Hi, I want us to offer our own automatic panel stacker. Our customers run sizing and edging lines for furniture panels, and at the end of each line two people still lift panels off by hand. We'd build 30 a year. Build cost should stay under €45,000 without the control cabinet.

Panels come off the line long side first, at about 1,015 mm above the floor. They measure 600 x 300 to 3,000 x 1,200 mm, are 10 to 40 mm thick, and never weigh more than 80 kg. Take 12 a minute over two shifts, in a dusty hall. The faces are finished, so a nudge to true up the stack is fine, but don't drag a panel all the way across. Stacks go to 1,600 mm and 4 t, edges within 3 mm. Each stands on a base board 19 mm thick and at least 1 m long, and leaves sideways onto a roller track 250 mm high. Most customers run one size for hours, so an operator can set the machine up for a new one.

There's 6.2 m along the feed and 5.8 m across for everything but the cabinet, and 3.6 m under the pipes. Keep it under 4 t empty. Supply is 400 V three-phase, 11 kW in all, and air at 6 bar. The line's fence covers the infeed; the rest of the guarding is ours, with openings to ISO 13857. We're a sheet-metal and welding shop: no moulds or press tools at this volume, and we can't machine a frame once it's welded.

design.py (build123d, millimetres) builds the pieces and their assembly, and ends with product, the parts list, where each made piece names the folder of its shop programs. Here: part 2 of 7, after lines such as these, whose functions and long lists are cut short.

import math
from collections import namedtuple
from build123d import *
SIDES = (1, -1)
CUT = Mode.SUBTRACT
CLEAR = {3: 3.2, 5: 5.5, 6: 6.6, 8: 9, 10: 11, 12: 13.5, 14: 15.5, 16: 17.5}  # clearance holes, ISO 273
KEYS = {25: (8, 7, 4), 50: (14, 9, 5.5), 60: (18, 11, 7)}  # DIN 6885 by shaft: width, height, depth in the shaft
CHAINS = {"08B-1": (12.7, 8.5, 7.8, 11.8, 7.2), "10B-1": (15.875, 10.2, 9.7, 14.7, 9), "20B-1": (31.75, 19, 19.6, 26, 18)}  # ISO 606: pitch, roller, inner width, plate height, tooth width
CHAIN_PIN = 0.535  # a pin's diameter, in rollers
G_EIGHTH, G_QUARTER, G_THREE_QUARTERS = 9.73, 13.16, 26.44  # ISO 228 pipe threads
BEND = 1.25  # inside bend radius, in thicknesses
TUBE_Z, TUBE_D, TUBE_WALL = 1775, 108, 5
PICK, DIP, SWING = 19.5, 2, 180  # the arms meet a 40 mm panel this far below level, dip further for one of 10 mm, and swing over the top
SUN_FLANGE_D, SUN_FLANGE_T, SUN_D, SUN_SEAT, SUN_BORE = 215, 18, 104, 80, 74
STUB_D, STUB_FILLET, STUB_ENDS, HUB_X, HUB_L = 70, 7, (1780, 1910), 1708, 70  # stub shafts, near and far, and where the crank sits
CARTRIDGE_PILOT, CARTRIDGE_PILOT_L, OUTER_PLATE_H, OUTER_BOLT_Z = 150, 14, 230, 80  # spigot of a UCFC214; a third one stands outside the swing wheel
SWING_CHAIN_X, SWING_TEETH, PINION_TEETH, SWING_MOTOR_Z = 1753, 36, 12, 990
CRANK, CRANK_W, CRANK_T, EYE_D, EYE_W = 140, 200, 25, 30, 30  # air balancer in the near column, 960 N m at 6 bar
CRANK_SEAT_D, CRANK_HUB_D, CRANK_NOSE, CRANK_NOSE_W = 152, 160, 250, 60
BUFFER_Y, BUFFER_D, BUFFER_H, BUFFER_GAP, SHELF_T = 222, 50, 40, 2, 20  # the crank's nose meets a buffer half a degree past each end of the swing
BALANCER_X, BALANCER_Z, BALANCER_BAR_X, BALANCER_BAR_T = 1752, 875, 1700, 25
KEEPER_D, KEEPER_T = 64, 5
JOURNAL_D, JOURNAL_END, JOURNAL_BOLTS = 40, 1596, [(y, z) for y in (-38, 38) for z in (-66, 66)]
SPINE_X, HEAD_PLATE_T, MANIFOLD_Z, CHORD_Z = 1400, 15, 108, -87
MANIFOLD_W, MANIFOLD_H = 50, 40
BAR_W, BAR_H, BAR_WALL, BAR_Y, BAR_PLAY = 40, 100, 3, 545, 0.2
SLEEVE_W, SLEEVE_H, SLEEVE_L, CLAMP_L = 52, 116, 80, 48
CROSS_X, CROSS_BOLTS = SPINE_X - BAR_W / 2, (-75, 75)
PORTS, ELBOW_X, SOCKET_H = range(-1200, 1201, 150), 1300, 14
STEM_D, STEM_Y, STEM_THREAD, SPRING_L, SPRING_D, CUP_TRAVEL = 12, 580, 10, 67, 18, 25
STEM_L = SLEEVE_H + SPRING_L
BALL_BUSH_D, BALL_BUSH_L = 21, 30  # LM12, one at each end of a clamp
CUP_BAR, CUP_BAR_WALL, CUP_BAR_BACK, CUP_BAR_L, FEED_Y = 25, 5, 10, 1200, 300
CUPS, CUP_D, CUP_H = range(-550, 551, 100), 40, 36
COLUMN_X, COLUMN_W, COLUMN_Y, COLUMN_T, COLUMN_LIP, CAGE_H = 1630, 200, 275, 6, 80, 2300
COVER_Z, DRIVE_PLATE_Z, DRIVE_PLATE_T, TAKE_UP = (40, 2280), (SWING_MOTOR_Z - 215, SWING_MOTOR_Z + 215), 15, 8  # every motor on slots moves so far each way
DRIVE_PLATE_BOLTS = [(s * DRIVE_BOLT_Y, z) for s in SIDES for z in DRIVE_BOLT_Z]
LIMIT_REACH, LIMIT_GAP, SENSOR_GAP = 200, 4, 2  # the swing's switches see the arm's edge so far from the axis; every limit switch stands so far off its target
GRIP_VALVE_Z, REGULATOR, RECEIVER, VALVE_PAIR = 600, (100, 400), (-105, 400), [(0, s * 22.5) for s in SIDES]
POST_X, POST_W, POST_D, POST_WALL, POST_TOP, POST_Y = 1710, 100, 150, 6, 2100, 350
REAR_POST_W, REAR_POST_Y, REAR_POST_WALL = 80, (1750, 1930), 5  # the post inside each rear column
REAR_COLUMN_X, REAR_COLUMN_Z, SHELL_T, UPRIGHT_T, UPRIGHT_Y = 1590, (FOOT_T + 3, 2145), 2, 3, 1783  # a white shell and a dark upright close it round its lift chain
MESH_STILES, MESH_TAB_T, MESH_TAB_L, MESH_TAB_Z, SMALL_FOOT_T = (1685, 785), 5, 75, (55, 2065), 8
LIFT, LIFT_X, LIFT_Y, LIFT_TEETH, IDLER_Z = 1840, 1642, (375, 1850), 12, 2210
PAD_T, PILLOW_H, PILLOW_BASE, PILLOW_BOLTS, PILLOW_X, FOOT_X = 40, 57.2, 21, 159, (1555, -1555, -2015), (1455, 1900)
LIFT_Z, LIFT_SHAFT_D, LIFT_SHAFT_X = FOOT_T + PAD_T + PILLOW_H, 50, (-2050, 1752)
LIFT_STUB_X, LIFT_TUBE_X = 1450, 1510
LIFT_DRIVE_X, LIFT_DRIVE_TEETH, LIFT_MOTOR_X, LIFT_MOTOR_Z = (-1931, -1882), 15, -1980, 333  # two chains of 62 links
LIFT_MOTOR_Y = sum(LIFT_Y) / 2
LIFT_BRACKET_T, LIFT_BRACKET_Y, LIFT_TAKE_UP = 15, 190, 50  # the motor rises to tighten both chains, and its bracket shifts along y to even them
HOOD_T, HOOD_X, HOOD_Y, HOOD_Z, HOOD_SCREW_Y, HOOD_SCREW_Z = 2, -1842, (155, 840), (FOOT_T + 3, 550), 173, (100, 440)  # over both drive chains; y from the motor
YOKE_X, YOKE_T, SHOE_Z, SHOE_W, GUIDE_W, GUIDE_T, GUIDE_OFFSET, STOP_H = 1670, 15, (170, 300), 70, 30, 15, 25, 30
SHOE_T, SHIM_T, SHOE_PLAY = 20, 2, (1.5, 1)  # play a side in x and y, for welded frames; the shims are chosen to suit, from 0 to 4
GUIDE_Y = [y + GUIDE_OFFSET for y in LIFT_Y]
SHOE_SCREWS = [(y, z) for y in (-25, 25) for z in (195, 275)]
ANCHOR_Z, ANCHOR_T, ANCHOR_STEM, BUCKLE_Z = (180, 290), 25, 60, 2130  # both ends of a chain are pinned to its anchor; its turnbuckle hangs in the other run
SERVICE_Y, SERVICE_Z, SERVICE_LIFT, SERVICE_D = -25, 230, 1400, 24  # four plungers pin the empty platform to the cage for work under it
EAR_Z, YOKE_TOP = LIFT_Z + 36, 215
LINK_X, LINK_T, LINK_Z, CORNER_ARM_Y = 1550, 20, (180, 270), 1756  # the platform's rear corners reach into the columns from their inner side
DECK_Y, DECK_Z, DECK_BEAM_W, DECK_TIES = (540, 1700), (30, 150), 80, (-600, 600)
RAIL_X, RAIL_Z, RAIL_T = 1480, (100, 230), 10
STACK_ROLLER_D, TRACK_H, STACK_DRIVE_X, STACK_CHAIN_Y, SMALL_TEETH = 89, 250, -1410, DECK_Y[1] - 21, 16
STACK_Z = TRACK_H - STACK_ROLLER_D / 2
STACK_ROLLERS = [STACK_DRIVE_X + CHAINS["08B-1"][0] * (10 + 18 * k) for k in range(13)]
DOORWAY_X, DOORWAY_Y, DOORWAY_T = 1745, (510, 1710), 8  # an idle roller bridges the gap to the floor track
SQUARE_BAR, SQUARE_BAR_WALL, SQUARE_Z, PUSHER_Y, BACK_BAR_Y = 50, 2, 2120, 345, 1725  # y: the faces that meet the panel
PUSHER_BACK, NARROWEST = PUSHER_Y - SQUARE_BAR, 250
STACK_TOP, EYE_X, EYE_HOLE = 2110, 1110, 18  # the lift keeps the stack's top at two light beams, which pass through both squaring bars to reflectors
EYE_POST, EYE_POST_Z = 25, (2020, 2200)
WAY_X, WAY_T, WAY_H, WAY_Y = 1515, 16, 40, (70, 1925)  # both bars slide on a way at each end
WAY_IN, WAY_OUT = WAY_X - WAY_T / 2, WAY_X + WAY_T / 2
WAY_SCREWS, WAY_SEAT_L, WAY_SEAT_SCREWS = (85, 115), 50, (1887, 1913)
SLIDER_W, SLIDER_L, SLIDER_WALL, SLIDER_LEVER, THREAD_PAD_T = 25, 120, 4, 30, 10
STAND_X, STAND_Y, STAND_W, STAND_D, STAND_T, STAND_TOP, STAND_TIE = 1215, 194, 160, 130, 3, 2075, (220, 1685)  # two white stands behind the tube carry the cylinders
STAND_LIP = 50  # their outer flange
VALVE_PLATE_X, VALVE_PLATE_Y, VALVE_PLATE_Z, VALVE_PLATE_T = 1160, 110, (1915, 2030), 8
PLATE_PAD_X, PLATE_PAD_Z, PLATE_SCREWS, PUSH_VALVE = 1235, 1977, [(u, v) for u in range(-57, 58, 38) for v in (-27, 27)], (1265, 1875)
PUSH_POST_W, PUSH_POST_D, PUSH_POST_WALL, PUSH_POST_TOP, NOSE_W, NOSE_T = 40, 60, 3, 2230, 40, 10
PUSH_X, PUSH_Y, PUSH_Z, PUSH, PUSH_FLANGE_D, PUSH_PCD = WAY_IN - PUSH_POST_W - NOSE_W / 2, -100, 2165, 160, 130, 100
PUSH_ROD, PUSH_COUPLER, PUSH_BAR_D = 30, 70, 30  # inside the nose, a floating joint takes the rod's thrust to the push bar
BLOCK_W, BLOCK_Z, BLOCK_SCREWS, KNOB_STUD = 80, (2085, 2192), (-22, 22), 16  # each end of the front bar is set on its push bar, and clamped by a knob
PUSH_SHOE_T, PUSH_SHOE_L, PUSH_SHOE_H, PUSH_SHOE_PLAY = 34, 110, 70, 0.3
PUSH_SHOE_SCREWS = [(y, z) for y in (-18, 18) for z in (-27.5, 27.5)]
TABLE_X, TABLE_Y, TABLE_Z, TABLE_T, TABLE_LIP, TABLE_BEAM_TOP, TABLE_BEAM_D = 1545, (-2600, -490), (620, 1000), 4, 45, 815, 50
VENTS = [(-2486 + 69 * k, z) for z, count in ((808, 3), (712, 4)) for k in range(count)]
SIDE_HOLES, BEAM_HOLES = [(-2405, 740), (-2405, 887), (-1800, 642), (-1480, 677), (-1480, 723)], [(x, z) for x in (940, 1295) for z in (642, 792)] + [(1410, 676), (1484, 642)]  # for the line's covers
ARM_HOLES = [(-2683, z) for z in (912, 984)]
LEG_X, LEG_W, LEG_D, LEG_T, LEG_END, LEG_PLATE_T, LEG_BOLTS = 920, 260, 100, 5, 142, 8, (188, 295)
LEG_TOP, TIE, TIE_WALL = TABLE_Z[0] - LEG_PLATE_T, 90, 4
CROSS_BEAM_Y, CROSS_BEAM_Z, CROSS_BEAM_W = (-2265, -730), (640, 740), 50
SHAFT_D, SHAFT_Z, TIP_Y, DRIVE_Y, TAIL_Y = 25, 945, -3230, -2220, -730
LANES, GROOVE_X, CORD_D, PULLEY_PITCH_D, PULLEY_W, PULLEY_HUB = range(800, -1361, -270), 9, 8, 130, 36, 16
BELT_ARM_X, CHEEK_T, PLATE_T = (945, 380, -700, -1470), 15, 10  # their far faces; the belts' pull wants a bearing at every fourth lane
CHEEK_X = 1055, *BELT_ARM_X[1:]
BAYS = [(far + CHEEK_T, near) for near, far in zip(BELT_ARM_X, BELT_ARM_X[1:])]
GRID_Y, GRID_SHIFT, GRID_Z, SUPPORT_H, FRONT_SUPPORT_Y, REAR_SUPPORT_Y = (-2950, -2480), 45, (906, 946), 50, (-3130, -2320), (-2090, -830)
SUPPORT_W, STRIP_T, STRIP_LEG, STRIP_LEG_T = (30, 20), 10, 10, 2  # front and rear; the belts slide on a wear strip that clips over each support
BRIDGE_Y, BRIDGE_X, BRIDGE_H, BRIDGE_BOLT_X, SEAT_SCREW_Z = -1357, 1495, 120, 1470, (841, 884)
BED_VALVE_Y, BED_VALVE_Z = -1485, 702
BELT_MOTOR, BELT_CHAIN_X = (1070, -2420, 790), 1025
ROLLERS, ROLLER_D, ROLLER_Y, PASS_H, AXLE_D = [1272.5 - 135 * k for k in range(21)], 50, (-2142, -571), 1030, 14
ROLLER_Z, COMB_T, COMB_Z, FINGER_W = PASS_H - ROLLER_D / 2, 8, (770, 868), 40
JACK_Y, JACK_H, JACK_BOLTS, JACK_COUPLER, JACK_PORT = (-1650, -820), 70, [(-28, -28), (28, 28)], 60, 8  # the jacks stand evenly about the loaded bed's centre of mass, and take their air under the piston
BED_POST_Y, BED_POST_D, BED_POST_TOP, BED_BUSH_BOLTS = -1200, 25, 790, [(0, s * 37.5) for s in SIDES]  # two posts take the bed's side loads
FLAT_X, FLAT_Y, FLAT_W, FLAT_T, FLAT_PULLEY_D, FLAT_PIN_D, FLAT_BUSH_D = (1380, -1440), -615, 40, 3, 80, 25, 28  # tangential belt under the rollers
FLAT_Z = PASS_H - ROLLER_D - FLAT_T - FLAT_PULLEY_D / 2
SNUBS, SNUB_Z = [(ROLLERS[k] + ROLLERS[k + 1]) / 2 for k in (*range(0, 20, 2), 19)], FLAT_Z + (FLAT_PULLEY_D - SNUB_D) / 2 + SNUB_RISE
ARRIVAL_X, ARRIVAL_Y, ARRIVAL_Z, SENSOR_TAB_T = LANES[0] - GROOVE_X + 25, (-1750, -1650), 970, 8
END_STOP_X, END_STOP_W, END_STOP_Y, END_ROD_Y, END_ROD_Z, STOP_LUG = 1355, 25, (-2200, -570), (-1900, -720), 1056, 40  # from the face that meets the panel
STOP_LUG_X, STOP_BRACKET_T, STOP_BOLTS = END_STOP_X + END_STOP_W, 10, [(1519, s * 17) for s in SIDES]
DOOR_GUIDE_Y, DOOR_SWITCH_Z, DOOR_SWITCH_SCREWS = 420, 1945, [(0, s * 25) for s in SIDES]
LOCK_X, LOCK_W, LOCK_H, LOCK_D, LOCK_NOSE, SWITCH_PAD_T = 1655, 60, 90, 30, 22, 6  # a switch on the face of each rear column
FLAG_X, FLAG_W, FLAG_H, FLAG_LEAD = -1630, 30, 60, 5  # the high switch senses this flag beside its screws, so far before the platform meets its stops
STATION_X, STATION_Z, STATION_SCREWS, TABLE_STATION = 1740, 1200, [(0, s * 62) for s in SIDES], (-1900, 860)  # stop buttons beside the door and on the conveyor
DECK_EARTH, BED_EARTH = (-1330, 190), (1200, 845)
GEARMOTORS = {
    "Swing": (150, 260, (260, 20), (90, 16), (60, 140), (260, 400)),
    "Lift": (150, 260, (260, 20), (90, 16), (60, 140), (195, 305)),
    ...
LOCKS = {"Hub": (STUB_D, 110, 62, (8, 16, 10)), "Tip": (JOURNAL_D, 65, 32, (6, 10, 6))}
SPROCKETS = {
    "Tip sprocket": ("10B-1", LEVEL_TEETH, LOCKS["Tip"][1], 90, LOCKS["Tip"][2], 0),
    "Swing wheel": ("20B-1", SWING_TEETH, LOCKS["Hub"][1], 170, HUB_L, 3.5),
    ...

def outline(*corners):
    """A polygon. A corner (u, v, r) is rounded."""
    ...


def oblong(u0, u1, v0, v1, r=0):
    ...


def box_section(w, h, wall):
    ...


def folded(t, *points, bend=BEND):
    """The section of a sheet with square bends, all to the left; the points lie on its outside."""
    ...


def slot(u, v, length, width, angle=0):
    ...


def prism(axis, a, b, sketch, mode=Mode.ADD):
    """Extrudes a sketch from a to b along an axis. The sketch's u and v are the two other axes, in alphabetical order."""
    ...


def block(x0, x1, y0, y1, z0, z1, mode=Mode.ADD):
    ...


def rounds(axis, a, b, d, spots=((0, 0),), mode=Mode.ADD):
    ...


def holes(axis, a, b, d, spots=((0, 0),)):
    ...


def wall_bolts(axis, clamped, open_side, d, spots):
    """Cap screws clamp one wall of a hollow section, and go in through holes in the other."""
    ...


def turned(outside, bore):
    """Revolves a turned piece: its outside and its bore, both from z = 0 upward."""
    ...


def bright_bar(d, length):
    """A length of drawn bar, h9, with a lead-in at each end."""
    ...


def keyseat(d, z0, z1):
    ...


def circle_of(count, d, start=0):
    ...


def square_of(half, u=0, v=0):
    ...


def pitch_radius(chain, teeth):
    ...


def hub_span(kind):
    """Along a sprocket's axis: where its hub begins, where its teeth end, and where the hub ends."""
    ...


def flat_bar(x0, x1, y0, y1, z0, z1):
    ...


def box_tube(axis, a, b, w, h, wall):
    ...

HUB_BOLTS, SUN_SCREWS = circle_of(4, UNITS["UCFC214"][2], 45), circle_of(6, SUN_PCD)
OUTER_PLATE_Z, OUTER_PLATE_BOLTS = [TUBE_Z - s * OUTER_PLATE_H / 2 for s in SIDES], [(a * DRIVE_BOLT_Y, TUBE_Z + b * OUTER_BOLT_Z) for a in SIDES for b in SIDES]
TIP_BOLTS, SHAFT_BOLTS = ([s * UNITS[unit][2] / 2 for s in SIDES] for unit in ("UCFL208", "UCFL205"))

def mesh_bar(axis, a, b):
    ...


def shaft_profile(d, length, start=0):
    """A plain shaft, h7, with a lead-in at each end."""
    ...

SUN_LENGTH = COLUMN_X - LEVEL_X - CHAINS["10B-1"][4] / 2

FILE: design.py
def sun_hub_profile():
    """The swing bearing's spigot centres it, and its own spigot centres the sprocket."""
    recess, depth, seat, end = CARTRIDGE_PILOT + 0.04, CARTRIDGE_PILOT_L - COLUMN_T + 0.5, SUN_SEAT - 0.04, SUN_LENGTH + 8
    outside = [(SUN_FLANGE_D - 2, 0), (SUN_FLANGE_D, 1), (SUN_FLANGE_D, SUN_FLANGE_T), (SUN_D, SUN_FLANGE_T), (SUN_D, SUN_LENGTH), (seat, SUN_LENGTH), (seat, end - 0.5), (seat - 1, end)]
    return outside, [(recess + 2, 0), (recess, 1), (recess, depth), (SUN_BORE, depth), (SUN_BORE, end - 0.5), (SUN_BORE + 1, end)]


def make_sun_hub():
    """Holds the fixed sprocket on the column, round the stub shaft."""
    with BuildPart() as hub:
        turned(*sun_hub_profile())
        holes("z", 0, SUN_FLANGE_T, 16, HUB_BOLTS)
        holes("z", SUN_LENGTH - 14, SUN_LENGTH, 6, SUN_SCREWS)
    return hub.part


def take_up_slots(axis, a, b, d, spots, angle, ahead=TAKE_UP):
    shift = Vector((ahead - TAKE_UP) / 2, 0).rotate(Axis.Z, angle)
    for u, v in spots:
        prism(axis, a, b, slot(u + shift.X, v + shift.Y, d + TAKE_UP + ahead, d, angle), CUT)


def gearmotor_holes(axis, a, b, kind, u, v, angle=None, ahead=TAKE_UP):
    """With an angle they are slots that lie so, to tension the chain or belt."""
    _, _, _, (half, thread), (shaft, _), _ = GEARMOTORS[kind]
    for d, spots in ((shaft + KEYS[shaft][1] + 1, [(u, v)]), (CLEAR[thread], square_of(half, u, v))):
        holes(axis, a, b, d, spots) if angle is None else take_up_slots(axis, a, b, d, spots, angle, ahead)


def make_drive_plate():
    with BuildPart() as plate:
        prism("x", 0, DRIVE_PLATE_T, oblong(-255, 255, *DRIVE_PLATE_Z, 10))
        gearmotor_holes("x", 0, DRIVE_PLATE_T, "Swing", 0, SWING_MOTOR_Z)
        take_up_slots("x", 0, DRIVE_PLATE_T, CLEAR[16], DRIVE_PLATE_BOLTS, 90)
    return plate.part


def make_bearing_plate():
    """It is set to the shaft before its bolts are tightened."""
    with BuildPart() as plate:
        prism("x", 0, DRIVE_PLATE_T, oblong(-255, 255, *OUTER_PLATE_Z, 10))
        holes("x", 0, DRIVE_PLATE_T, CARTRIDGE_PILOT + 0.3, [(0, TUBE_Z)])
        holes("x", 0, DRIVE_PLATE_T, 16, [(y, TUBE_Z + z) for y, z in HUB_BOLTS])
        holes("x", 0, DRIVE_PLATE_T, CLEAR[16], OUTER_PLATE_BOLTS)
    return plate.part


def make_crank():
    """Its nose lies level at both ends of the swing."""
    half, nose, neck = CRANK_W / 2, CRANK_NOSE_W / 2, BUFFER_Y - BUFFER_D / 2 - 7
    with BuildPart() as crank:
        prism("z", 0, CRANK_T, outline((-half, -half, 90), (60, -half, 60), (neck, -nose), (CRANK_NOSE, -nose, 3), (CRANK_NOSE, nose, 3), (neck, nose), (neck - 30, half, 30), (-half, half, 90)))
        holes("z", 0, CRANK_T, CRANK_SEAT_D + 0.4)
        holes("z", 0, CRANK_T, EYE_D + 0.2, circle_of(1, 2 * CRANK, PICK + DIP))
    return crank.part


def make_buffer_shelf():
    """It is welded to the near column's web, flank and lip."""
    inner, wall, r = COLUMN_Y - COLUMN_LIP, COLUMN_Y - COLUMN_T, BEND * COLUMN_T
    with BuildPart() as shelf:
        prism("z", -SHELF_T / 2, SHELF_T / 2, outline((COLUMN_T, inner), (COLUMN_W - COLUMN_T, inner), (COLUMN_W - COLUMN_T, wall, r), (COLUMN_T, wall, r)))
        holes("z", -SHELF_T / 2, SHELF_T / 2, 10, [(HUB_X + CRANK_T / 2 - COLUMN_X, BUFFER_Y)])
    return shelf.part


def crank_hub_profile():
    bore, end = LOCKS["Hub"][1], HUB_L
    return [(CRANK_SEAT_D - 2, 0), (CRANK_SEAT_D, 1), (CRANK_SEAT_D, CRANK_T), (CRANK_HUB_D, CRANK_T), (CRANK_HUB_D, end - 1), (CRANK_HUB_D - 2, end)], [(bore + 2, 0), (bore, 1), (bore, end - 1), (bore + 2, end)]


def make_crank_hub():
    with BuildPart() as hub:
        turned(*crank_hub_profile())
    return hub.part


def pin_profile(d, root, collar, seat):
    """A pin that is welded in by its root, with a collar, a relief, and a seat that ends 0.4 beyond what turns on it."""
    run, start, end = d - 0.06, root + collar, root + collar + seat + 0.4
    return [(d - 2, 0), (d, 1), (d, root), (d + 10, root), (d + 10, start), (d - 0.8, start), (d - 0.8, start + 2), (run, start + 2), (run, end - 1), (run - 2, end)], []


EYE_FACE = BALANCER_X - EYE_W / 2 - 0.2
PINS = {
    "crank": (EYE_D, CRANK_T, EYE_FACE - HUB_X - CRANK_T, EYE_W),
    "balancer": (EYE_D, BALANCER_BAR_T, EYE_FACE - BALANCER_BAR_X - BALANCER_BAR_T, EYE_W),
    "idler": (LIFT_SHAFT_D, POST_W, POST_X - LIFT_X + CHAINS["20B-1"][4] / 2 - SPROCKETS["Idler"][4] - 0.2, SPROCKETS["Idler"][4]),
    "belt": (FLAT_PIN_D, COMB_T, ROLLER_Y[1] - FLAT_Y - FLAT_W / 2 - 5.2, FLAT_W + 10),
}


def pin_length(kind):
    return pin_profile(*PINS[kind])[0][-1][1]


def pin(kind):
    with BuildPart() as part:
        turned(*pin_profile(*PINS[kind]))
        holes("z", pin_length(kind) - 22, pin_length(kind), 10)
    return part.part


def make_crank_pin():
    return pin("crank")


def make_balancer_pin():
    return pin("balancer")


def make_idler_pin():
    return pin("idler")


def make_belt_pin():
    return pin("belt")


def make_keeper():
    with BuildPart() as washer:
        rounds("z", 0, KEEPER_T, KEEPER_D)
        holes("z", 0, KEEPER_T, CLEAR[10])
    return washer.part


def make_balancer_bar():
    """Spans the near column from wall to wall."""
    with BuildPart() as bar:
        block(0, BALANCER_BAR_T, COLUMN_T - COLUMN_Y, COLUMN_Y - COLUMN_T, -40, 40)
        holes("x", 0, BALANCER_BAR_T, EYE_D + 0.2)
    return bar.part


# Head

JOURNAL_X = SPINE_X + HEAD_PLATE_T


def journal_profile():
    """It stops short of the plate's bolting face, which leaves room for the weld."""
    return shaft_profile(JOURNAL_D, JOURNAL_END - JOURNAL_X, 6)


def make_journal():
    with BuildPart() as shaft:
        turned(*journal_profile())
    return shaft.part


def make_journal_plate():
    with BuildPart() as plate:
        prism("x", 0, HEAD_PLATE_T, oblong(-56, 56, -84, 84, 12))
        holes("x", 0, HEAD_PLATE_T, JOURNAL_D + 0.2)
        holes("x", 0, HEAD_PLATE_T, 10, JOURNAL_BOLTS)
    return plate.part


SPINE_TOP = MANIFOLD_Z + MANIFOLD_H / 2 + 8


def make_spine_plate():
    with BuildPart() as plate:
        prism("x", 0, HEAD_PLATE_T, outline((-95, -50, 8), (-50, -112, 8), (50, -112, 8), (95, -50, 8), (95, 50, 8), (45, SPINE_TOP, 8), (-45, SPINE_TOP, 8), (-95, 50, 8)))
        holes("x", 0, HEAD_PLATE_T, CLEAR[10], JOURNAL_BOLTS)
        holes("x", 0, HEAD_PLATE_T, 10, [(y, 0) for y in CROSS_BOLTS])
        holes("z", SPINE_TOP - 20, SPINE_TOP, 8, [(HEAD_PLATE_T / 2, 0)])
    return plate.part


def make_manifold():
    """The spine's upper chord, which is also the vacuum manifold."""
    with BuildPart() as tube:
        prism("x", -SPINE_X, SPINE_X, box_section(MANIFOLD_W, MANIFOLD_H, 4))
        holes("z", 0, MANIFOLD_H / 2, G_QUARTER, [(x, 0) for x in PORTS])
        holes("z", 0, MANIFOLD_H / 2, 24, [(s * ELBOW_X, 0) for s in SIDES])
    return tube.part


def make_hose_socket():
    with BuildPart() as socket:
        rounds("z", 0, SOCKET_H, 36)
        holes("z", 0, SOCKET_H, G_THREE_QUARTERS)
    return socket.part


def make_spine_chord():
    return box_tube("x", -SPINE_X, SPINE_X, 30, 30, 2)


def make_cross_bar():
    with BuildPart() as bar:
        prism("y", -BAR_Y - SLEEVE_L / 2, BAR_Y + SLEEVE_L / 2, box_section(BAR_W, BAR_H, BAR_WALL))
        holes("z", -BAR_H / 2, BAR_H / 2, CLEAR[12], [(0, s * BAR_Y) for s in SIDES])
        wall_bolts("x", BAR_W / 2, -BAR_W / 2, 10, [(y, 0) for y in CROSS_BOLTS])
    return bar.part


def make_long_bar():
    with BuildPart() as bar:
        prism("x", -CROSS_X - SLEEVE_L / 2, CROSS_X + SLEEVE_L / 2, box_section(BAR_W, BAR_H, BAR_WALL))
        holes("z", -BAR_H / 2, BAR_H / 2, CLEAR[12], [(s * CROSS_X, 0) for s in SIDES])
    return bar.part


def sleeve(length, front):
    """A length of profile that slides on a bar of the head."""
    prism("x", -length / 2, length / 2, oblong(-SLEEVE_W / 2, front, -SLEEVE_H / 2, SLEEVE_H / 2, 3))
    prism("x", -length / 2, length / 2, oblong(-BAR_W / 2 - BAR_PLAY, BAR_W / 2 + BAR_PLAY, -BAR_H / 2 - BAR_PLAY, BAR_H / 2 + BAR_PLAY, 2), CUT)


def make_corner_sleeve():
    with BuildPart() as part:
        sleeve(SLEEVE_L, SLEEVE_W / 2)
        holes("z", -SLEEVE_H / 2, SLEEVE_H / 2, CLEAR[12])
    return part.part


def make_station_clamp():
    stem = [(0, STEM_Y - BAR_Y)]
    with BuildPart() as clamp:
        sleeve(CLAMP_L, STEM_Y - BAR_Y + 15)
        holes("z", -SLEEVE_H / 2, SLEEVE_H / 2, STEM_D + 3, stem)
        for s in SIDES:
            holes("z", s * (SLEEVE_H / 2 - BALL_BUSH_L), s * SLEEVE_H / 2, BALL_BUSH_D, stem)
        holes("z", 0, SLEEVE_H / 2, 6)
    return clamp.part


def stem_profile():
    """A rod with an M8 spigot at each end, each with its thread relief."""
    end = [(6.6, 0), (8, 0.7), (8, STEM_THREAD - 2), (6.4, STEM_THREAD - 2), (6.4, STEM_THREAD), (STEM_D - 1, STEM_THREAD), (STEM_D, STEM_THREAD + 0.5)]
    return end + [(d, STEM_L + 2 * STEM_THREAD - z) for d, z in end[::-1]], []


def make_stem():
    with BuildPart() as stem:
        turned(*stem_profile())
    return stem.part


def make_stem_sleeve():
    """Guides the spring, and stops the stem before the spring goes solid."""
    with BuildPart() as tube:
        rounds("z", 0, SPRING_L - CUP_TRAVEL, 15)
        holes("z", 0, SPRING_L - CUP_TRAVEL, 13)
    return tube.part


SPRING_WIRE, SPRING_COILS, SPRING_FREE = 1.2, 12, 80


def make_stem_spring():
    with BuildPart() as spring:
        rounds("z", 0, SPRING_L, SPRING_D)
        holes("z", 0, SPRING_L, SPRING_D - 2 * SPRING_WIRE)
    return spring.part


def make_cup_bar():
    """A hollow profile that feeds its twelve cups, with a thick back for the stems' threads."""
    half = CUP_BAR / 2
    with BuildPart() as bar:
        prism("y", -CUP_BAR_L / 2, CUP_BAR_L / 2, oblong(-half, half, -half, half, 1))
        prism("y", -CUP_BAR_L / 2, CUP_BAR_L / 2, oblong(CUP_BAR_WALL - half, half - CUP_BAR_WALL, CUP_BAR_WALL - half, half - CUP_BAR_BACK, 1), CUT)
        holes("z", -half, 0, G_EIGHTH, [(0, y) for y in CUPS])
        holes("z", 0, half, G_EIGHTH, [(0, s * FEED_Y) for s in SIDES])
        holes("z", 0, half, 8, [(0, s * STEM_Y) for s in SIDES])
    return bar.part


# Lift


def make_bearing_pad():
    with BuildPart() as pad:
        block(-30, 30, -103, 103, 0, PAD_T)
        holes("z", 0, PAD_T, 16, [(0, s * PILLOW_BOLTS / 2) for s in SIDES])
    return pad.part


LIFT_KEY_L, DRIVE_KEY_L = (SPROCKETS[kind][4] + 20 for kind in ("Lift sprocket", "Lift drive sprocket"))  # they bear along the whole hub, with 116 MPa under a full stack
LIFT_KEYS, DRIVE_KEY_X = [s * (LIFT_X - sum(hub_span("Lift sprocket")[::2]) / 2) for s in SIDES], sum(LIFT_DRIVE_X) / 2
LIFT_STUB_SEATS = [[LIFT_KEYS[0] - LIFT_STUB_X - s * LIFT_KEY_L / 2 for s in SIDES]]
LIFT_DRIVE_SEATS = [[x - LIFT_SHAFT_X[0] - s * length / 2 for s in SIDES] for x, length in ((DRIVE_KEY_X, DRIVE_KEY_L), (LIFT_KEYS[1], LIFT_KEY_L))]


def lift_stub(length, seats):
    with BuildPart() as shaft:
        bright_bar(LIFT_SHAFT_D, length)
        for seat in seats:
            keyseat(LIFT_SHAFT_D, *seat)
    return shaft.part


def make_lift_stub():
    return lift_stub(LIFT_SHAFT_X[1] - LIFT_STUB_X, LIFT_STUB_SEATS)


def make_lift_drive_stub():
    return lift_stub(-LIFT_STUB_X - LIFT_SHAFT_X[0], LIFT_DRIVE_SEATS)


def make_lift_tube():
    """Joins the two stubs of a lift shaft."""
    with BuildPart() as tube:
        rounds("z", -LIFT_TUBE_X, LIFT_TUBE_X, 60.3)
        holes("z", -LIFT_TUBE_X, LIFT_TUBE_X, LIFT_SHAFT_D + 0.3)
    return tube.part


def make_guide_bar():
    return flat_bar(-GUIDE_T / 2, GUIDE_T / 2, -GUIDE_W / 2, GUIDE_W / 2, SHOE_Z[0], SHOE_Z[1] + LIFT)


def make_lift_stop():
    return flat_bar(-GUIDE_T / 2, GUIDE_T / 2, -SHOE_W / 2, SHOE_W / 2, 0, STOP_H)


SHOE_SLOT, SHOE_WEB = GUIDE_W + 2 * SHOE_PLAY[1], POST_X - GUIDE_T - YOKE_X - YOKE_T - SHIM_T - SHOE_PLAY[0]


def make_guide_shoe():
    with BuildPart() as shoe:
        block(0, SHOE_T, -SHOE_W / 2, SHOE_W / 2, *SHOE_Z)
        block(SHOE_WEB, SHOE_T, -SHOE_SLOT / 2, SHOE_SLOT / 2, *SHOE_Z, CUT)
        holes("x", 0, SHOE_T, 8, SHOE_SCREWS)
    return shoe.part


def make_shoe_shim():
    with BuildPart() as shim:
        prism("x", 0, SHIM_T, oblong(-SHOE_W / 2, SHOE_W / 2, *SHOE_Z, 3))
        holes("x", 0, SHIM_T, CLEAR[8], SHOE_SCREWS)
    return shim.part


def make_chain_anchor():
    """Its two eyes stand in the ends of a lift chain like inner links, and its stem is welded to the platform."""
    _, roller, _, plate, width = CHAINS["20B-1"]
    half, reach, middle = width / 2, YOKE_X - LIFT_X, sum(ANCHOR_Z) / 2
    low, top = (z - s * plate / 2 for z, s in zip(ANCHOR_Z, SIDES))
    under, over = (middle - s * ANCHOR_STEM / 2 for s in SIDES)
    with BuildPart() as anchor:
        prism("y", -ANCHOR_T / 2, ANCHOR_T / 2, outline((-half, low, 2), (half, low, 2), (half, under, 6), (reach, under), (reach, over), (half, over, 6), (half, top, 2), (-half, top, 2)))
        holes("x", -half, half, round(CHAIN_PIN * roller + 0.1, 1), [(0, z) for z in ANCHOR_Z])
    return anchor.part


def ear_holes(k):
    holes("x", 0, YOKE_T, CLEAR[8] + 1, [(GUIDE_Y[k] + y, z) for y, z in SHOE_SCREWS])  # play, to set the shoe


def make_yoke():
    """The platform's end plate. Its ear reaches over the front lift shaft, and the stack rolls out over its middle."""
    front, (first, last), bottom, top = LIFT_Y[0] - 80, DECK_Y, DECK_Z[0] - 10, SHOE_Z[1]
    with BuildPart() as yoke:
        prism("x", 0, YOKE_T, outline((front, EAR_Z, 6), (first - 90, EAR_Z, 10), (first - 30, bottom, 6), (last, bottom, 6), (last, DECK_Z[1]), (last - 60, YOKE_TOP, 10),
                                      (first - 40, YOKE_TOP, 10), (first - 70, top, 6), (front, top, 6)))
        ear_holes(0)
        holes("x", 0, YOKE_T, SERVICE_D, [(LIFT_Y[0] + SERVICE_Y, SERVICE_Z)])
    return yoke.part


def make_corner_link():
    """It sits on the rear deck beam, and reaches over the pillow block to a corner arm."""
    (low, top), beam, step, end = LINK_Z, DECK_Y[1], CORNER_ARM_Y + 25, LIFT_Y[1] + 10
    with BuildPart() as plate:
        prism("x", 0, LINK_T, outline((beam - 70, DECK_Z[1]), (beam, DECK_Z[1]), (beam, RAIL_Z[0]), (step, RAIL_Z[0], 10), (step, low, 10), (end, low, 10), (end, top, 10),
                                      (beam + 30, top, 10), (beam + 12, YOKE_TOP, 10), (beam - 70, YOKE_TOP, 10)))
        holes("x", 0, LINK_T, SERVICE_D, [(LIFT_Y[1] + SERVICE_Y, SERVICE_Z)])
    return plate.part


def make_corner_arm():
    return flat_bar(LINK_X + LINK_T, YOKE_X + YOKE_T, -YOKE_T / 2, YOKE_T / 2, LINK_Z[1] - 120, LINK_Z[1])


def make_rear_ear():
    front, rear = CORNER_ARM_Y + YOKE_T, GUIDE_Y[1] + SHOE_W / 2 + 5
    with BuildPart() as ear:
        prism("x", 0, YOKE_T, outline((front, EAR_Z), (rear, EAR_Z, 6), (rear, SHOE_Z[1], 6), (front, SHOE_Z[1], 6)))
        ear_holes(1)
    return ear.part


def make_deck_beam():
    return box_tube("x", -YOKE_X, YOKE_X, DECK_BEAM_W, DECK_Z[1] - DECK_Z[0], 5)


def make_deck_tie():
    return box_tube("y", DECK_Y[0] + DECK_BEAM_W, DECK_Y[1] - DECK_BEAM_W, 60, 60, 3)


def make_switch_flag():
    """It stands on the rear deck beam, which itself passes beyond the high switch's range."""
    face, top = REAR_POST_Y[0] - SHELL_T - SWITCH_PAD_T - LOCK_D, DOOR_SWITCH_Z - LIFT + FLAG_LEAD
    return flat_bar(-FLAG_W / 2, FLAG_W / 2, 0, face - LIMIT_GAP - DECK_Y[1], top - FLAG_H, top)


def make_chain_guide():
    """Keeps the stack chain's lower run in every roller's sprocket."""
    chain = CHAINS["08B-1"]
    return flat_bar(STACK_DRIVE_X, STACK_ROLLERS[-1], -10, 10, DECK_Z[1], math.floor(STACK_Z - pitch_radius("08B-1", SMALL_TEETH) - chain[3] / 2) - 1)


def roller_rail():
    prism("y", 0, RAIL_T, oblong(-RAIL_X, RAIL_X, *RAIL_Z, 6))
    holes("y", 0, RAIL_T, CLEAR[10], [(x, STACK_Z) for x in STACK_ROLLERS])


def make_front_roller_rail():
    with BuildPart() as rail:
        roller_rail()
    return rail.part


def make_rear_roller_rail():
    with BuildPart() as rail:
        roller_rail()
        prism("y", 0, RAIL_T, oblong(STACK_DRIVE_X - 55, STACK_DRIVE_X + 55, RAIL_Z[0], TRACK_H - 3, 6))
        gearmotor_holes("y", 0, RAIL_T, "Stack", STACK_DRIVE_X, STACK_Z, 0)
        holes("y", 0, RAIL_T, 6, [DECK_EARTH])
    return rail.part


def make_doorway_bracket():
    with BuildPart() as bracket:
        prism("x", -35, 35, folded(DOORWAY_T, (-DOORWAY_T, STACK_Z + 25), (-DOORWAY_T, 0), (90, 0)))
        holes("y", -DOORWAY_T, 0, CLEAR[10], [(0, STACK_Z)])
        holes("z", 0, DOORWAY_T, 18, [(0, 60)])  # M16 floor anchor
    return bracket.part


def make_lift_motor_bracket():
    with BuildPart() as bracket:
        prism("y", -LIFT_BRACKET_Y, LIFT_BRACKET_Y, folded(LIFT_BRACKET_T, (-260, 0), (LIFT_BRACKET_T, 0), (LIFT_BRACKET_T, LIFT_MOTOR_Z + LIFT_TAKE_UP + 125), bend=2))
        gearmotor_holes("x", 0, LIFT_BRACKET_T, "Lift", 0, LIFT_MOTOR_Z, 90, LIFT_TAKE_UP)
        holes("x", 0, LIFT_BRACKET_T, 6, [(s * HOOD_SCREW_Y, z) for s in SIDES for z in HOOD_SCREW_Z])
        take_up_slots("z", 0, LIFT_BRACKET_T, 18, [(x, s * 155) for x in (-225, -75) for s in SIDES], 90)  # M16 floor anchors
    return bracket.part


def chain_hood(s, start):
    """Half of the hood over the lift's drive chains, on the side s of the motor; its top begins at `start`. It lifts off the shaft."""
    (inner, end), (low, top), width = HOOD_Y, HOOD_Z, HOOD_X - LIFT_MOTOR_X
    corner = [(width, s * end), (-HOOD_T, s * end), (-HOOD_T, s * inner)]
    with BuildPart() as hood:
        prism("y", s * start, s * (end - 6), folded(HOOD_T, (width, top), (-HOOD_T, top), (-HOOD_T, low)))
        prism("z", low, top - 6, folded(HOOD_T, *corner[::s]))
        block(-HOOD_T, 0, -inner, inner, low, top - 30, CUT)
        block(-HOOD_T, 0, -LIFT_BRACKET_Y - 3, LIFT_BRACKET_Y + 3, low, 50, CUT)
        prism("x", -HOOD_T, 0, slot(s * (LIFT_Y[1] - LIFT_MOTOR_Y), 0, 2 * LIFT_Z + LIFT_SHAFT_D + 14, LIFT_SHAFT_D + 14, 90), CUT)
        holes("x", -HOOD_T, 0, CLEAR[6], [(s * HOOD_SCREW_Y, z) for z in HOOD_SCREW_Z])
    return hood.part


def make_front_hood():
    return chain_hood(-1, HOOD_Y[0])


def make_rear_hood():
    """It also covers the pinions."""
    return chain_hood(1, 2 - HOOD_Y[0])


# Squaring


def make_stand():
    """A folded channel, open toward the stack; the far one is turned end for end."""
    half, reach = STAND_W / 2, (STAND_TOP - SMALL_FOOT_T) / 2
    with BuildPart() as stand:
        prism("z", -reach, reach, folded(STAND_T, (-half, STAND_D), (-half, 0), (half, 0), (half, STAND_LIP)))
    return stand.part


def make_stand_foot():
    with BuildPart() as foot:
        prism("z", 0, SMALL_FOOT_T, oblong(-STAND_W / 2 - 10, STAND_W / 2 + 10, -10, STAND_D + 10, 8))
        holes("z", 0, SMALL_FOOT_T, CLEAR[12], [(s * 45, STAND_D - 40) for s in SIDES])  # M12 floor anchors
    return foot.part


def make_stand_tie():
    return mesh_bar("x", STAND_W / 2 - STAND_X, STAND_X - STAND_W / 2)


PLATE_PAD_D = STAND_Y - VALVE_PLATE_Y - VALVE_PLATE_T / 2


def make_plate_pad():
    half = PLATE_PAD_X - VALVE_PLATE_X
    with BuildPart() as pad:
        prism("x", -half, half, box_section(PLATE_PAD_D, 100, 8))
        holes("y", -PLATE_PAD_D / 2, 0, 8, PLATE_SCREWS)
    return pad.part


def make_valve_plate():
    """It holds a cylinder's post out from the stand, inboard of the arm's sweep; the valve hangs on its tab."""
    (low, top), (x, z), end, half = VALVE_PLATE_Z, PUSH_VALVE, WAY_IN - PUSH_POST_W, VALVE_PLATE_T / 2
    with BuildPart() as plate:
        prism("y", -half, half, outline((VALVE_PLATE_X, low, 3), (x - 45, low), (x - 45, z - 35, 5), (x + 45, z - 35, 5), (x + 45, low), (end, low), (end, top), (VALVE_PLATE_X, top, 3)))
        holes("y", -half, half, CLEAR[8], [(PLATE_PAD_X + u, PLATE_PAD_Z + v) for u, v in PLATE_SCREWS] + [(x + u, z + v) for u, v in VALVE_PAIR])
    return plate.part


PUSH_POST_Y = WAY_Y[0] + PUSH_POST_D / 2


def make_cylinder_post():
    """It carries a cylinder's nose on one side, and the front end of a way on the other."""
    with BuildPart() as post:
        prism("z", VALVE_PLATE_Z[0], PUSH_POST_TOP, box_section(PUSH_POST_W, PUSH_POST_D, PUSH_POST_WALL))
        wall_bolts("x", PUSH_POST_W / 2, -PUSH_POST_W / 2, 8, [(y - PUSH_POST_Y, SQUARE_Z) for y in WAY_SCREWS])
    return post.part


def make_cylinder_nose():
    return box_tube("y", PUSH_Y + NOSE_T, WAY_Y[0] + PUSH_POST_D, NOSE_W, NOSE_W, 2)


def make_cylinder_flange():
    with BuildPart() as flange:
        rounds("z", 0, NOSE_T, PUSH_FLANGE_D)
        holes("z", 0, NOSE_T, NOSE_W - 5)
        holes("z", 0, NOSE_T, 8, circle_of(4, PUSH_PCD, 45))
    return flange.part


PUSH_BAR_Y = PUSH_Y + PUSH_ROD + PUSH_COUPLER


def make_push_bar():
    with BuildPart() as bar:
        bright_bar(PUSH_BAR_D, PUSHER_BACK - PUSH_BAR_Y)
        holes("z", 0, 28, 16)
    return bar.part


def make_clamp_block():
    """The same at both ends of the front bar, so it is tapped for a shoe on both sides."""
    half = BLOCK_W / 2
    with BuildPart() as clamp:
        block(-half, half, -half, half, *BLOCK_Z)
        holes("y", -half, half, PUSH_BAR_D + 0.5, [(0, PUSH_Z)])
        holes("z", PUSH_Z, BLOCK_Z[1], 10)
        holes("y", half - 20, half, 8, [(x, SQUARE_Z) for x in BLOCK_SCREWS])
        for s in SIDES:
            holes("x", s * (half - 13), s * half, 6, [(y, SQUARE_Z + z) for y, z in PUSH_SHOE_SCREWS])
    return clamp.part


PUSH_SHOE_X = PUSH_X + BLOCK_W / 2
PUSH_SHOE_SLOT, PUSH_SHOE_WEB = WAY_H + 2 * PUSH_SHOE_PLAY, WAY_IN - PUSH_SHOE_X - 1


def make_push_shoe():
    with BuildPart() as shoe:
        block(0, PUSH_SHOE_T, -PUSH_SHOE_L / 2, PUSH_SHOE_L / 2, -PUSH_SHOE_H / 2, PUSH_SHOE_H / 2)
        block(PUSH_SHOE_WEB, PUSH_SHOE_T, -PUSH_SHOE_L / 2, PUSH_SHOE_L / 2, -PUSH_SHOE_SLOT / 2, PUSH_SHOE_SLOT / 2, CUT)
        holes("x", 0, PUSH_SHOE_T, CLEAR[6], PUSH_SHOE_SCREWS)
    return shoe.part

def squaring_bar(end):
    prism("x", -end, end, box_section(SQUARE_BAR, SQUARE_BAR, SQUARE_BAR_WALL))
    holes("y", -SQUARE_BAR / 2, SQUARE_BAR / 2, EYE_HOLE, [(s * EYE_X, STACK_TOP - SQUARE_Z) for s in SIDES])


def make_front_bar():
    with BuildPart() as bar:
        squaring_bar(PUSH_SHOE_X - 1)
        wall_bolts("y", -SQUARE_BAR / 2, SQUARE_BAR / 2, 8, [(s * PUSH_X + x, 0) for s in SIDES for x in BLOCK_SCREWS])
    return bar.part


def make_back_bar():
    with BuildPart() as bar:
        squaring_bar(WAY_X - SLIDER_W / 2)
    return bar.part


def eye_holder(z0, z1):
    with BuildPart() as bar:
        block(-EYE_POST / 2, EYE_POST / 2, -EYE_POST, 0, z0, z1)
        holes("y", -EYE_POST, 0, 12, [(0, STACK_TOP)])
    return bar.part


def make_eye_post():
    """It holds the far photocell on the front bar, and the loop of its lead."""
    return eye_holder(*EYE_POST_Z)


def make_eye_block():
    return eye_holder(SQUARE_Z - SQUARE_BAR / 2, SQUARE_Z + SQUARE_BAR / 2)


BACK_BAR_RANGE = PUSHER_Y + PUSH + NARROWEST - BACK_BAR_Y, WAY_Y[1] - WAY_SEAT_L - SLIDER_L - BACK_BAR_Y
WAY_STOP_Y = BACK_BAR_Y + BACK_BAR_RANGE[0] - 6.5  # a cap screw's head stops the slider


def make_way():
    with BuildPart() as way:
        prism("y", *WAY_Y, oblong(-WAY_T / 2, WAY_T / 2, -WAY_H / 2, WAY_H / 2, 2))
        holes("x", -WAY_T / 2, WAY_T / 2, 8, [(y, 0) for y in WAY_SCREWS])
        holes("x", -WAY_T / 2, WAY_T / 2, CLEAR[8], [(y, 0) for y in WAY_SEAT_SCREWS])
        holes("z", -WAY_H / 2, 15 - WAY_H / 2, 8, [(0, WAY_STOP_Y)])
    return way.part


def make_way_seat():
    """Holds the rear end of a way off its upright."""
    middle = WAY_Y[1] - WAY_SEAT_L / 2
    with BuildPart() as seat:
        block(WAY_OUT, REAR_COLUMN_X, -WAY_SEAT_L / 2, WAY_SEAT_L / 2, -WAY_H / 2, WAY_H / 2)
        holes("x", WAY_OUT, WAY_OUT + 18, 8, [(y - middle, 0) for y in WAY_SEAT_SCREWS])
    return seat.part


def make_slider():
    with BuildPart() as slider:
        prism("y", -SLIDER_L / 2, SLIDER_L / 2, box_section(SLIDER_W, SQUARE_BAR, SLIDER_WALL))
        holes("x", -SLIDER_W / 2, 0, CLEAR[8], [(SLIDER_LEVER, 0)])
    return slider.part


def make_thread_pad():
    """Gives a slider's lever a full M8 thread."""
    with BuildPart() as pad:
        block(-12.5, 12.5, -10, 10, 0, THREAD_PAD_T)
        holes("z", 0, THREAD_PAD_T, 8)
    return pad.part


# Conveyor


def table_side():
    prism("y", TABLE_Y[0] + TABLE_T, TABLE_Y[1] - TABLE_T, folded(TABLE_T, (-TABLE_LIP, TABLE_Z[0]), (0, TABLE_Z[0]), (0, TABLE_Z[1]), (-TABLE_LIP, TABLE_Z[1])))


def make_near_side():
    with BuildPart() as side:
        table_side()
        holes("x", -TABLE_T, 0, 40, VENTS)
        holes("x", -TABLE_T, 0, CLEAR[8], SIDE_HOLES)
        holes("z", TABLE_Z[1] - TABLE_T, TABLE_Z[1], CLEAR[10], [(x - TABLE_X, rod + y) for rod in END_ROD_Y for x, y in STOP_BOLTS])
        holes("x", -TABLE_T, 0, SHAFT_D + 15, [(DRIVE_Y, SHAFT_Z)])
        holes("x", -TABLE_T, 0, CLEAR[14], [(DRIVE_Y + y, SHAFT_Z) for y in SHAFT_BOLTS])
        holes("x", -TABLE_T, 0, CLEAR[8], [(BRIDGE_Y, z) for z in SEAT_SCREW_Z])
    return side.part


def make_far_side():
    """Turned end for end in the table."""
    with BuildPart() as side:
        table_side()
        holes("x", -TABLE_T, 0, CLEAR[8], [(sum(TABLE_Y) - BRIDGE_Y, z) for z in SEAT_SCREW_Z])
        holes("x", -TABLE_T, 0, CLEAR[8], [(sum(TABLE_Y) - BED_VALVE_Y, BED_VALVE_Z + v) for _, v in VALVE_PAIR])
        holes("x", -TABLE_T, 0, SHAFT_D + 15, [(sum(TABLE_Y) - TAIL_Y, SHAFT_Z)])  # the tail shaft goes in through it
        holes("x", -TABLE_T, 0, 34, [(sum(TABLE_Y) - TAIL_Y + y, SHAFT_Z) for y in SHAFT_BOLTS] + [(sum(TABLE_Y) - GRID_Y[1], sum(GRID_Z) / 2)])  # for the driver
        holes("x", -TABLE_T, 0, 5, [(sum(TABLE_Y) - TABLE_STATION[0], TABLE_STATION[1] + v) for _, v in STATION_SCREWS])
    return side.part


def make_side_cap():
    r, half = (BEND + 1) * TABLE_T, (TABLE_Z[1] - TABLE_Z[0]) / 2
    with BuildPart() as cap:
        prism("y", -TABLE_T / 2, TABLE_T / 2, outline((-TABLE_LIP, -half), (0, -half, r), (0, half, r), (-TABLE_LIP, half)))
    return cap.part


def make_table_beam():
    with BuildPart() as beam:
        prism("x", TABLE_LIP - TABLE_X, TABLE_X - TABLE_LIP, folded(TABLE_T, (TABLE_BEAM_D, TABLE_BEAM_TOP), (0, TABLE_BEAM_TOP), (0, TABLE_Z[0]), (TABLE_BEAM_D, TABLE_Z[0])))
        holes("y", 0, TABLE_T, CLEAR[8], BEAM_HOLES)
    return beam.part


def make_cross_beam():
    return box_tube("x", TABLE_T - TABLE_X, TABLE_X - TABLE_T, CROSS_BEAM_W, CROSS_BEAM_Z[1] - CROSS_BEAM_Z[0], 3)


def leg_channel(z0, z1, width, depth):
    prism("z", z0, z1, folded(LEG_T, (-width / 2, depth), (-width / 2, 0), (width / 2, 0), (width / 2, depth)))


def make_leg():
    with BuildPart() as leg:
        leg_channel(LEG_END, LEG_TOP, LEG_W, LEG_D)
        holes("y", 0, LEG_T, CLEAR[12], [(0, z) for z in LEG_BOLTS])
    return leg.part


def make_leg_slide():
    with BuildPart() as leg:
        leg_channel(LEG_PLATE_T, 420, LEG_W - 2 * LEG_T - 1, LEG_D - LEG_T - 3)
        prism("y", 0, LEG_T, slot(0, 215, 280, CLEAR[12], 90), CUT)
    return leg.part


def make_leg_cap():
    with BuildPart() as cap:
        prism("z", 0, LEG_PLATE_T, oblong(-LEG_W / 2, LEG_W / 2, 0, LEG_D, 5))
    return cap.part


def make_leg_foot():
    with BuildPart() as foot:
        prism("z", 0, LEG_PLATE_T, oblong(-LEG_W / 2 - 8, LEG_W / 2 + 8, -30, LEG_D + 5, 5))
        holes("z", 0, LEG_PLATE_T, 18, [(0, 60)])  # M16 floor anchor
    return foot.part


def make_leg_tie():
    with BuildPart() as tie:
        prism("y", TABLE_Y[0] + LEG_T, TABLE_Y[1] - LEG_T, box_section(TIE, TIE, TIE_WALL))
        wall_bolts("z", TIE / 2, -TIE / 2, 8, [(u, y + v) for y in JACK_Y for u, v in JACK_BOLTS])
        holes("z", -TIE / 2, TIE / 2, BED_POST_D + 0.2, [(0, BED_POST_Y)])
    return tie.part


def make_bed_post():
    with BuildPart() as post:
        bright_bar(BED_POST_D, BED_POST_TOP - LEG_TOP + TIE)
    return post.part


def shaft_holes(y):
    holes("x", 0, CHEEK_T, SHAFT_D + 15, [(y, SHAFT_Z)])
    holes("x", 0, CHEEK_T, 14, [(y + u, SHAFT_Z) for u in SHAFT_BOLTS])


def belt_arm(shifts, spare=()):
    """One of the four cantilever plates that carry the tip shaft. It stands on two feet."""
    low, high, front, rear = SHAFT_Z - 60, SHAFT_Z + 62, TIP_Y - 72, DRIVE_Y + 66
    foot, heel = TABLE_Y[0] + 12, CROSS_BEAM_Y[0] - 20
    with BuildPart() as plate:
        prism("x", 0, CHEEK_T, outline((front, SHAFT_Z - 18, 8), (front + 45, low, 8), (foot, low), (foot, TABLE_BEAM_TOP), (foot + 34, TABLE_BEAM_TOP), (foot + 34, low), (heel, low), (heel, CROSS_BEAM_Z[1]), (heel + 40, CROSS_BEAM_Z[1]), (heel + 40, low),
                                       (rear, low, 8), (rear, SHAFT_Z + 20, 8), (rear - 42, high, 8), (front + 45, high, 8), (front, SHAFT_Z + 18, 8)))
        shaft_holes(TIP_Y)
        shaft_holes(DRIVE_Y)
        holes("x", 0, CHEEK_T, CLEAR[10], [(y + shift, sum(GRID_Z) / 2) for y in GRID_Y for shift in shifts])
        if spare:
            holes("x", 0, CHEEK_T, CLEAR[6], spare)
    return plate.part


def make_belt_arm():
    return belt_arm([0], ARM_HOLES)


def make_inner_belt_arm():
    return belt_arm([0, GRID_SHIFT])


def make_tail_cheek():
    with BuildPart() as plate:
        prism("x", 0, CHEEK_T, outline((TAIL_Y - 20, CROSS_BEAM_Z[1]), (TAIL_Y + 20, CROSS_BEAM_Z[1]), (TAIL_Y + 72, SHAFT_Z - 30, 10), (TAIL_Y + 72, SHAFT_Z + 35, 10), (TAIL_Y - 72, SHAFT_Z + 35, 10), (TAIL_Y - 72, SHAFT_Z - 30, 10)))
        shaft_holes(TAIL_Y)
    return plate.part


def make_motor_plate():
    front, rear = TABLE_Y[0] + TABLE_T, CROSS_BEAM_Y[0] - CROSS_BEAM_W / 2
    with BuildPart() as plate:
        prism("x", 0, PLATE_T, outline((front, 650), (rear, 650), (rear, 865, 20), (front + 70, 865, 20), (front + 70, 795), (front, 795)))
        gearmotor_holes("x", 0, PLATE_T, "Belt", *BELT_MOTOR[1:], 0)
    return plate.part


SHAFT_ENDS = BELT_ARM_X[-1] - 38, BELT_ARM_X[0] + CHEEK_T + 38, TABLE_X + 38, CHEEK_X[0] + CHEEK_T + 38  # far end; near ends of tip, drive and tail shaft
BELT_PIN_D, BELT_PIN_X = 8, BELT_CHAIN_X + 14


def make_tip_shaft():
    with BuildPart() as shaft:
        bright_bar(SHAFT_D, SHAFT_ENDS[1] - SHAFT_ENDS[0])
    return shaft.part


def make_drive_shaft():
    with BuildPart() as shaft:
        bright_bar(SHAFT_D, SHAFT_ENDS[2] - SHAFT_ENDS[0])
        holes("y", -SHAFT_D, SHAFT_D, BELT_PIN_D, [(0, BELT_PIN_X - SHAFT_ENDS[0])])
    return shaft.part


def make_tail_shaft():
    with BuildPart() as shaft:
        bright_bar(SHAFT_D, SHAFT_ENDS[3] - SHAFT_ENDS[0])
    return shaft.part


PULLEY_HUB_D = 50


def wheel_bore(length, d=SHAFT_D + 0.02):
    return [(d, 0), (d, length - 0.8), (d + 1.6, length)]


def pulley_profile():
    rim, floor, half, end = PULLEY_PITCH_D + 2, PULLEY_PITCH_D - CORD_D, CORD_D / 2 + 0.2, PULLEY_W + PULLEY_HUB
    grooves = [point for z in (PULLEY_W / 2 - GROOVE_X, PULLEY_W / 2 + GROOVE_X) for point in ((rim, z - half), (floor, z - half), (floor, z + half), (rim, z + half))]
    return [(rim - 2, 0), (rim, 1), *grooves, (rim, PULLEY_W - 1), (rim - 2, PULLEY_W), (96, PULLEY_W), (90, PULLEY_W + 3), (PULLEY_HUB_D, PULLEY_W + 3), (PULLEY_HUB_D, end - 1), (PULLEY_HUB_D - 2, end)], wheel_bore(end)


PULLEY_SCREW_Z = PULLEY_W + PULLEY_HUB - 6.5


def make_pulley():
    with BuildPart() as pulley:
        turned(*pulley_profile())
        holes("y", 0, PULLEY_HUB_D / 2, 6, [(0, PULLEY_SCREW_Z)])
    return pulley.part


def grid_bar(bay):
    with BuildPart() as bar:
        block(*bay, -10, 10, *GRID_Z)
        for x, way in zip(bay, SIDES):
            holes("x", x, x + way * 24, 10, [(0, sum(GRID_Z) / 2)])
    return bar.part


def make_near_grid_bar():
    return grid_bar(BAYS[0])


def make_middle_grid_bar():
    return grid_bar(BAYS[1])


def make_far_grid_bar():
    return grid_bar(BAYS[2])


def make_front_support():
    return box_tube("y", *FRONT_SUPPORT_Y, SUPPORT_W[0], SUPPORT_H, 2)


def make_rear_support():
    return box_tube("y", *REAR_SUPPORT_Y, SUPPORT_W[1], SUPPORT_H, 2)


def make_sensor_tab():
    with BuildPart() as tab:
        block(-15, 15, -15, 15, 0, SENSOR_TAB_T)
        holes("z", 0, SENSOR_TAB_T, 12)
    return tab.part


def make_bridge():
    """It sags 1 mm under the heaviest panel, of the 4 by which the belts stand above the lowered rollers. Their lower runs pass through it."""
    with BuildPart() as tube:
        prism("x", -BRIDGE_X, BRIDGE_X, box_section(80, BRIDGE_H, 3))
        wall_bolts("z", -BRIDGE_H / 2, BRIDGE_H / 2, 8, [(s * BRIDGE_BOLT_X, y) for s in SIDES for y in (-22, 22)])
        holes("y", -40, 40, 24, [(x - GROOVE_X, SHAFT_Z - PULLEY_PITCH_D / 2 - BRIDGE_Z - BRIDGE_H / 2) for x in LANES])
    return tube.part


SEAT, SEAT_T, BRIDGE_Z = 90, 9, GRID_Z[1] - BRIDGE_H


def make_bridge_seat():
    with BuildPart() as angle:
        prism("y", -40, 40, outline((0, 0), (SEAT, 0), (SEAT, SEAT_T), (SEAT_T, SEAT_T), (SEAT_T, SEAT), (0, SEAT)))
        holes("x", 0, SEAT_T, 8, [(0, z - BRIDGE_Z + SEAT_T) for z in SEAT_SCREW_Z])
        holes("z", 0, SEAT_T, 8, [(TABLE_X - TABLE_T - BRIDGE_BOLT_X, y) for y in (-22, 22)])
    return angle.part


def fingers(places, z):
    with BuildSketch(mode=Mode.PRIVATE) as row:
        with Locations(*[(x, (z + COMB_Z[1] - FINGER_W) / 2) for x in places]):
            SlotCenterToCenter(z - COMB_Z[1] + FINGER_W, FINGER_W, rotation=90)
    prism("y", 0, COMB_T, row.sketch)


def comb():
    """A plate with a finger for each roller; the cross belts pass between the fingers."""
    prism("y", 0, COMB_T, oblong(ROLLERS[-1] - FINGER_W / 2, ROLLERS[0] + FINGER_W / 2, *COMB_Z))
    fingers(ROLLERS, ROLLER_Z)
    holes("y", 0, COMB_T, CLEAR[8], [(x, ROLLER_Z) for x in ROLLERS])


def make_front_comb():
    with BuildPart() as plate:
        comb()
    return plate.part


def make_rear_comb():
    with BuildPart() as plate:
        comb()
        fingers(SNUBS, SNUB_Z)
        holes("y", 0, COMB_T, CLEAR[8], [(x, SNUB_Z) for x in SNUBS])
        prism("y", 0, COMB_T, oblong(ROLLERS[0], FLAT_X[0] + 52, COMB_Z[0], FLAT_Z + 45))
        prism("y", 0, COMB_T, oblong(FLAT_X[1] - 30, ROLLERS[-1], COMB_Z[0], FLAT_Z + 30))
        gearmotor_holes("y", 0, COMB_T, "Roller", FLAT_X[0], FLAT_Z, 0)
        holes("y", 0, COMB_T, FLAT_PIN_D + 0.2, [(FLAT_X[1], FLAT_Z)])
        holes("y", 0, COMB_T, 6, [BED_EARTH])
    return plate.part
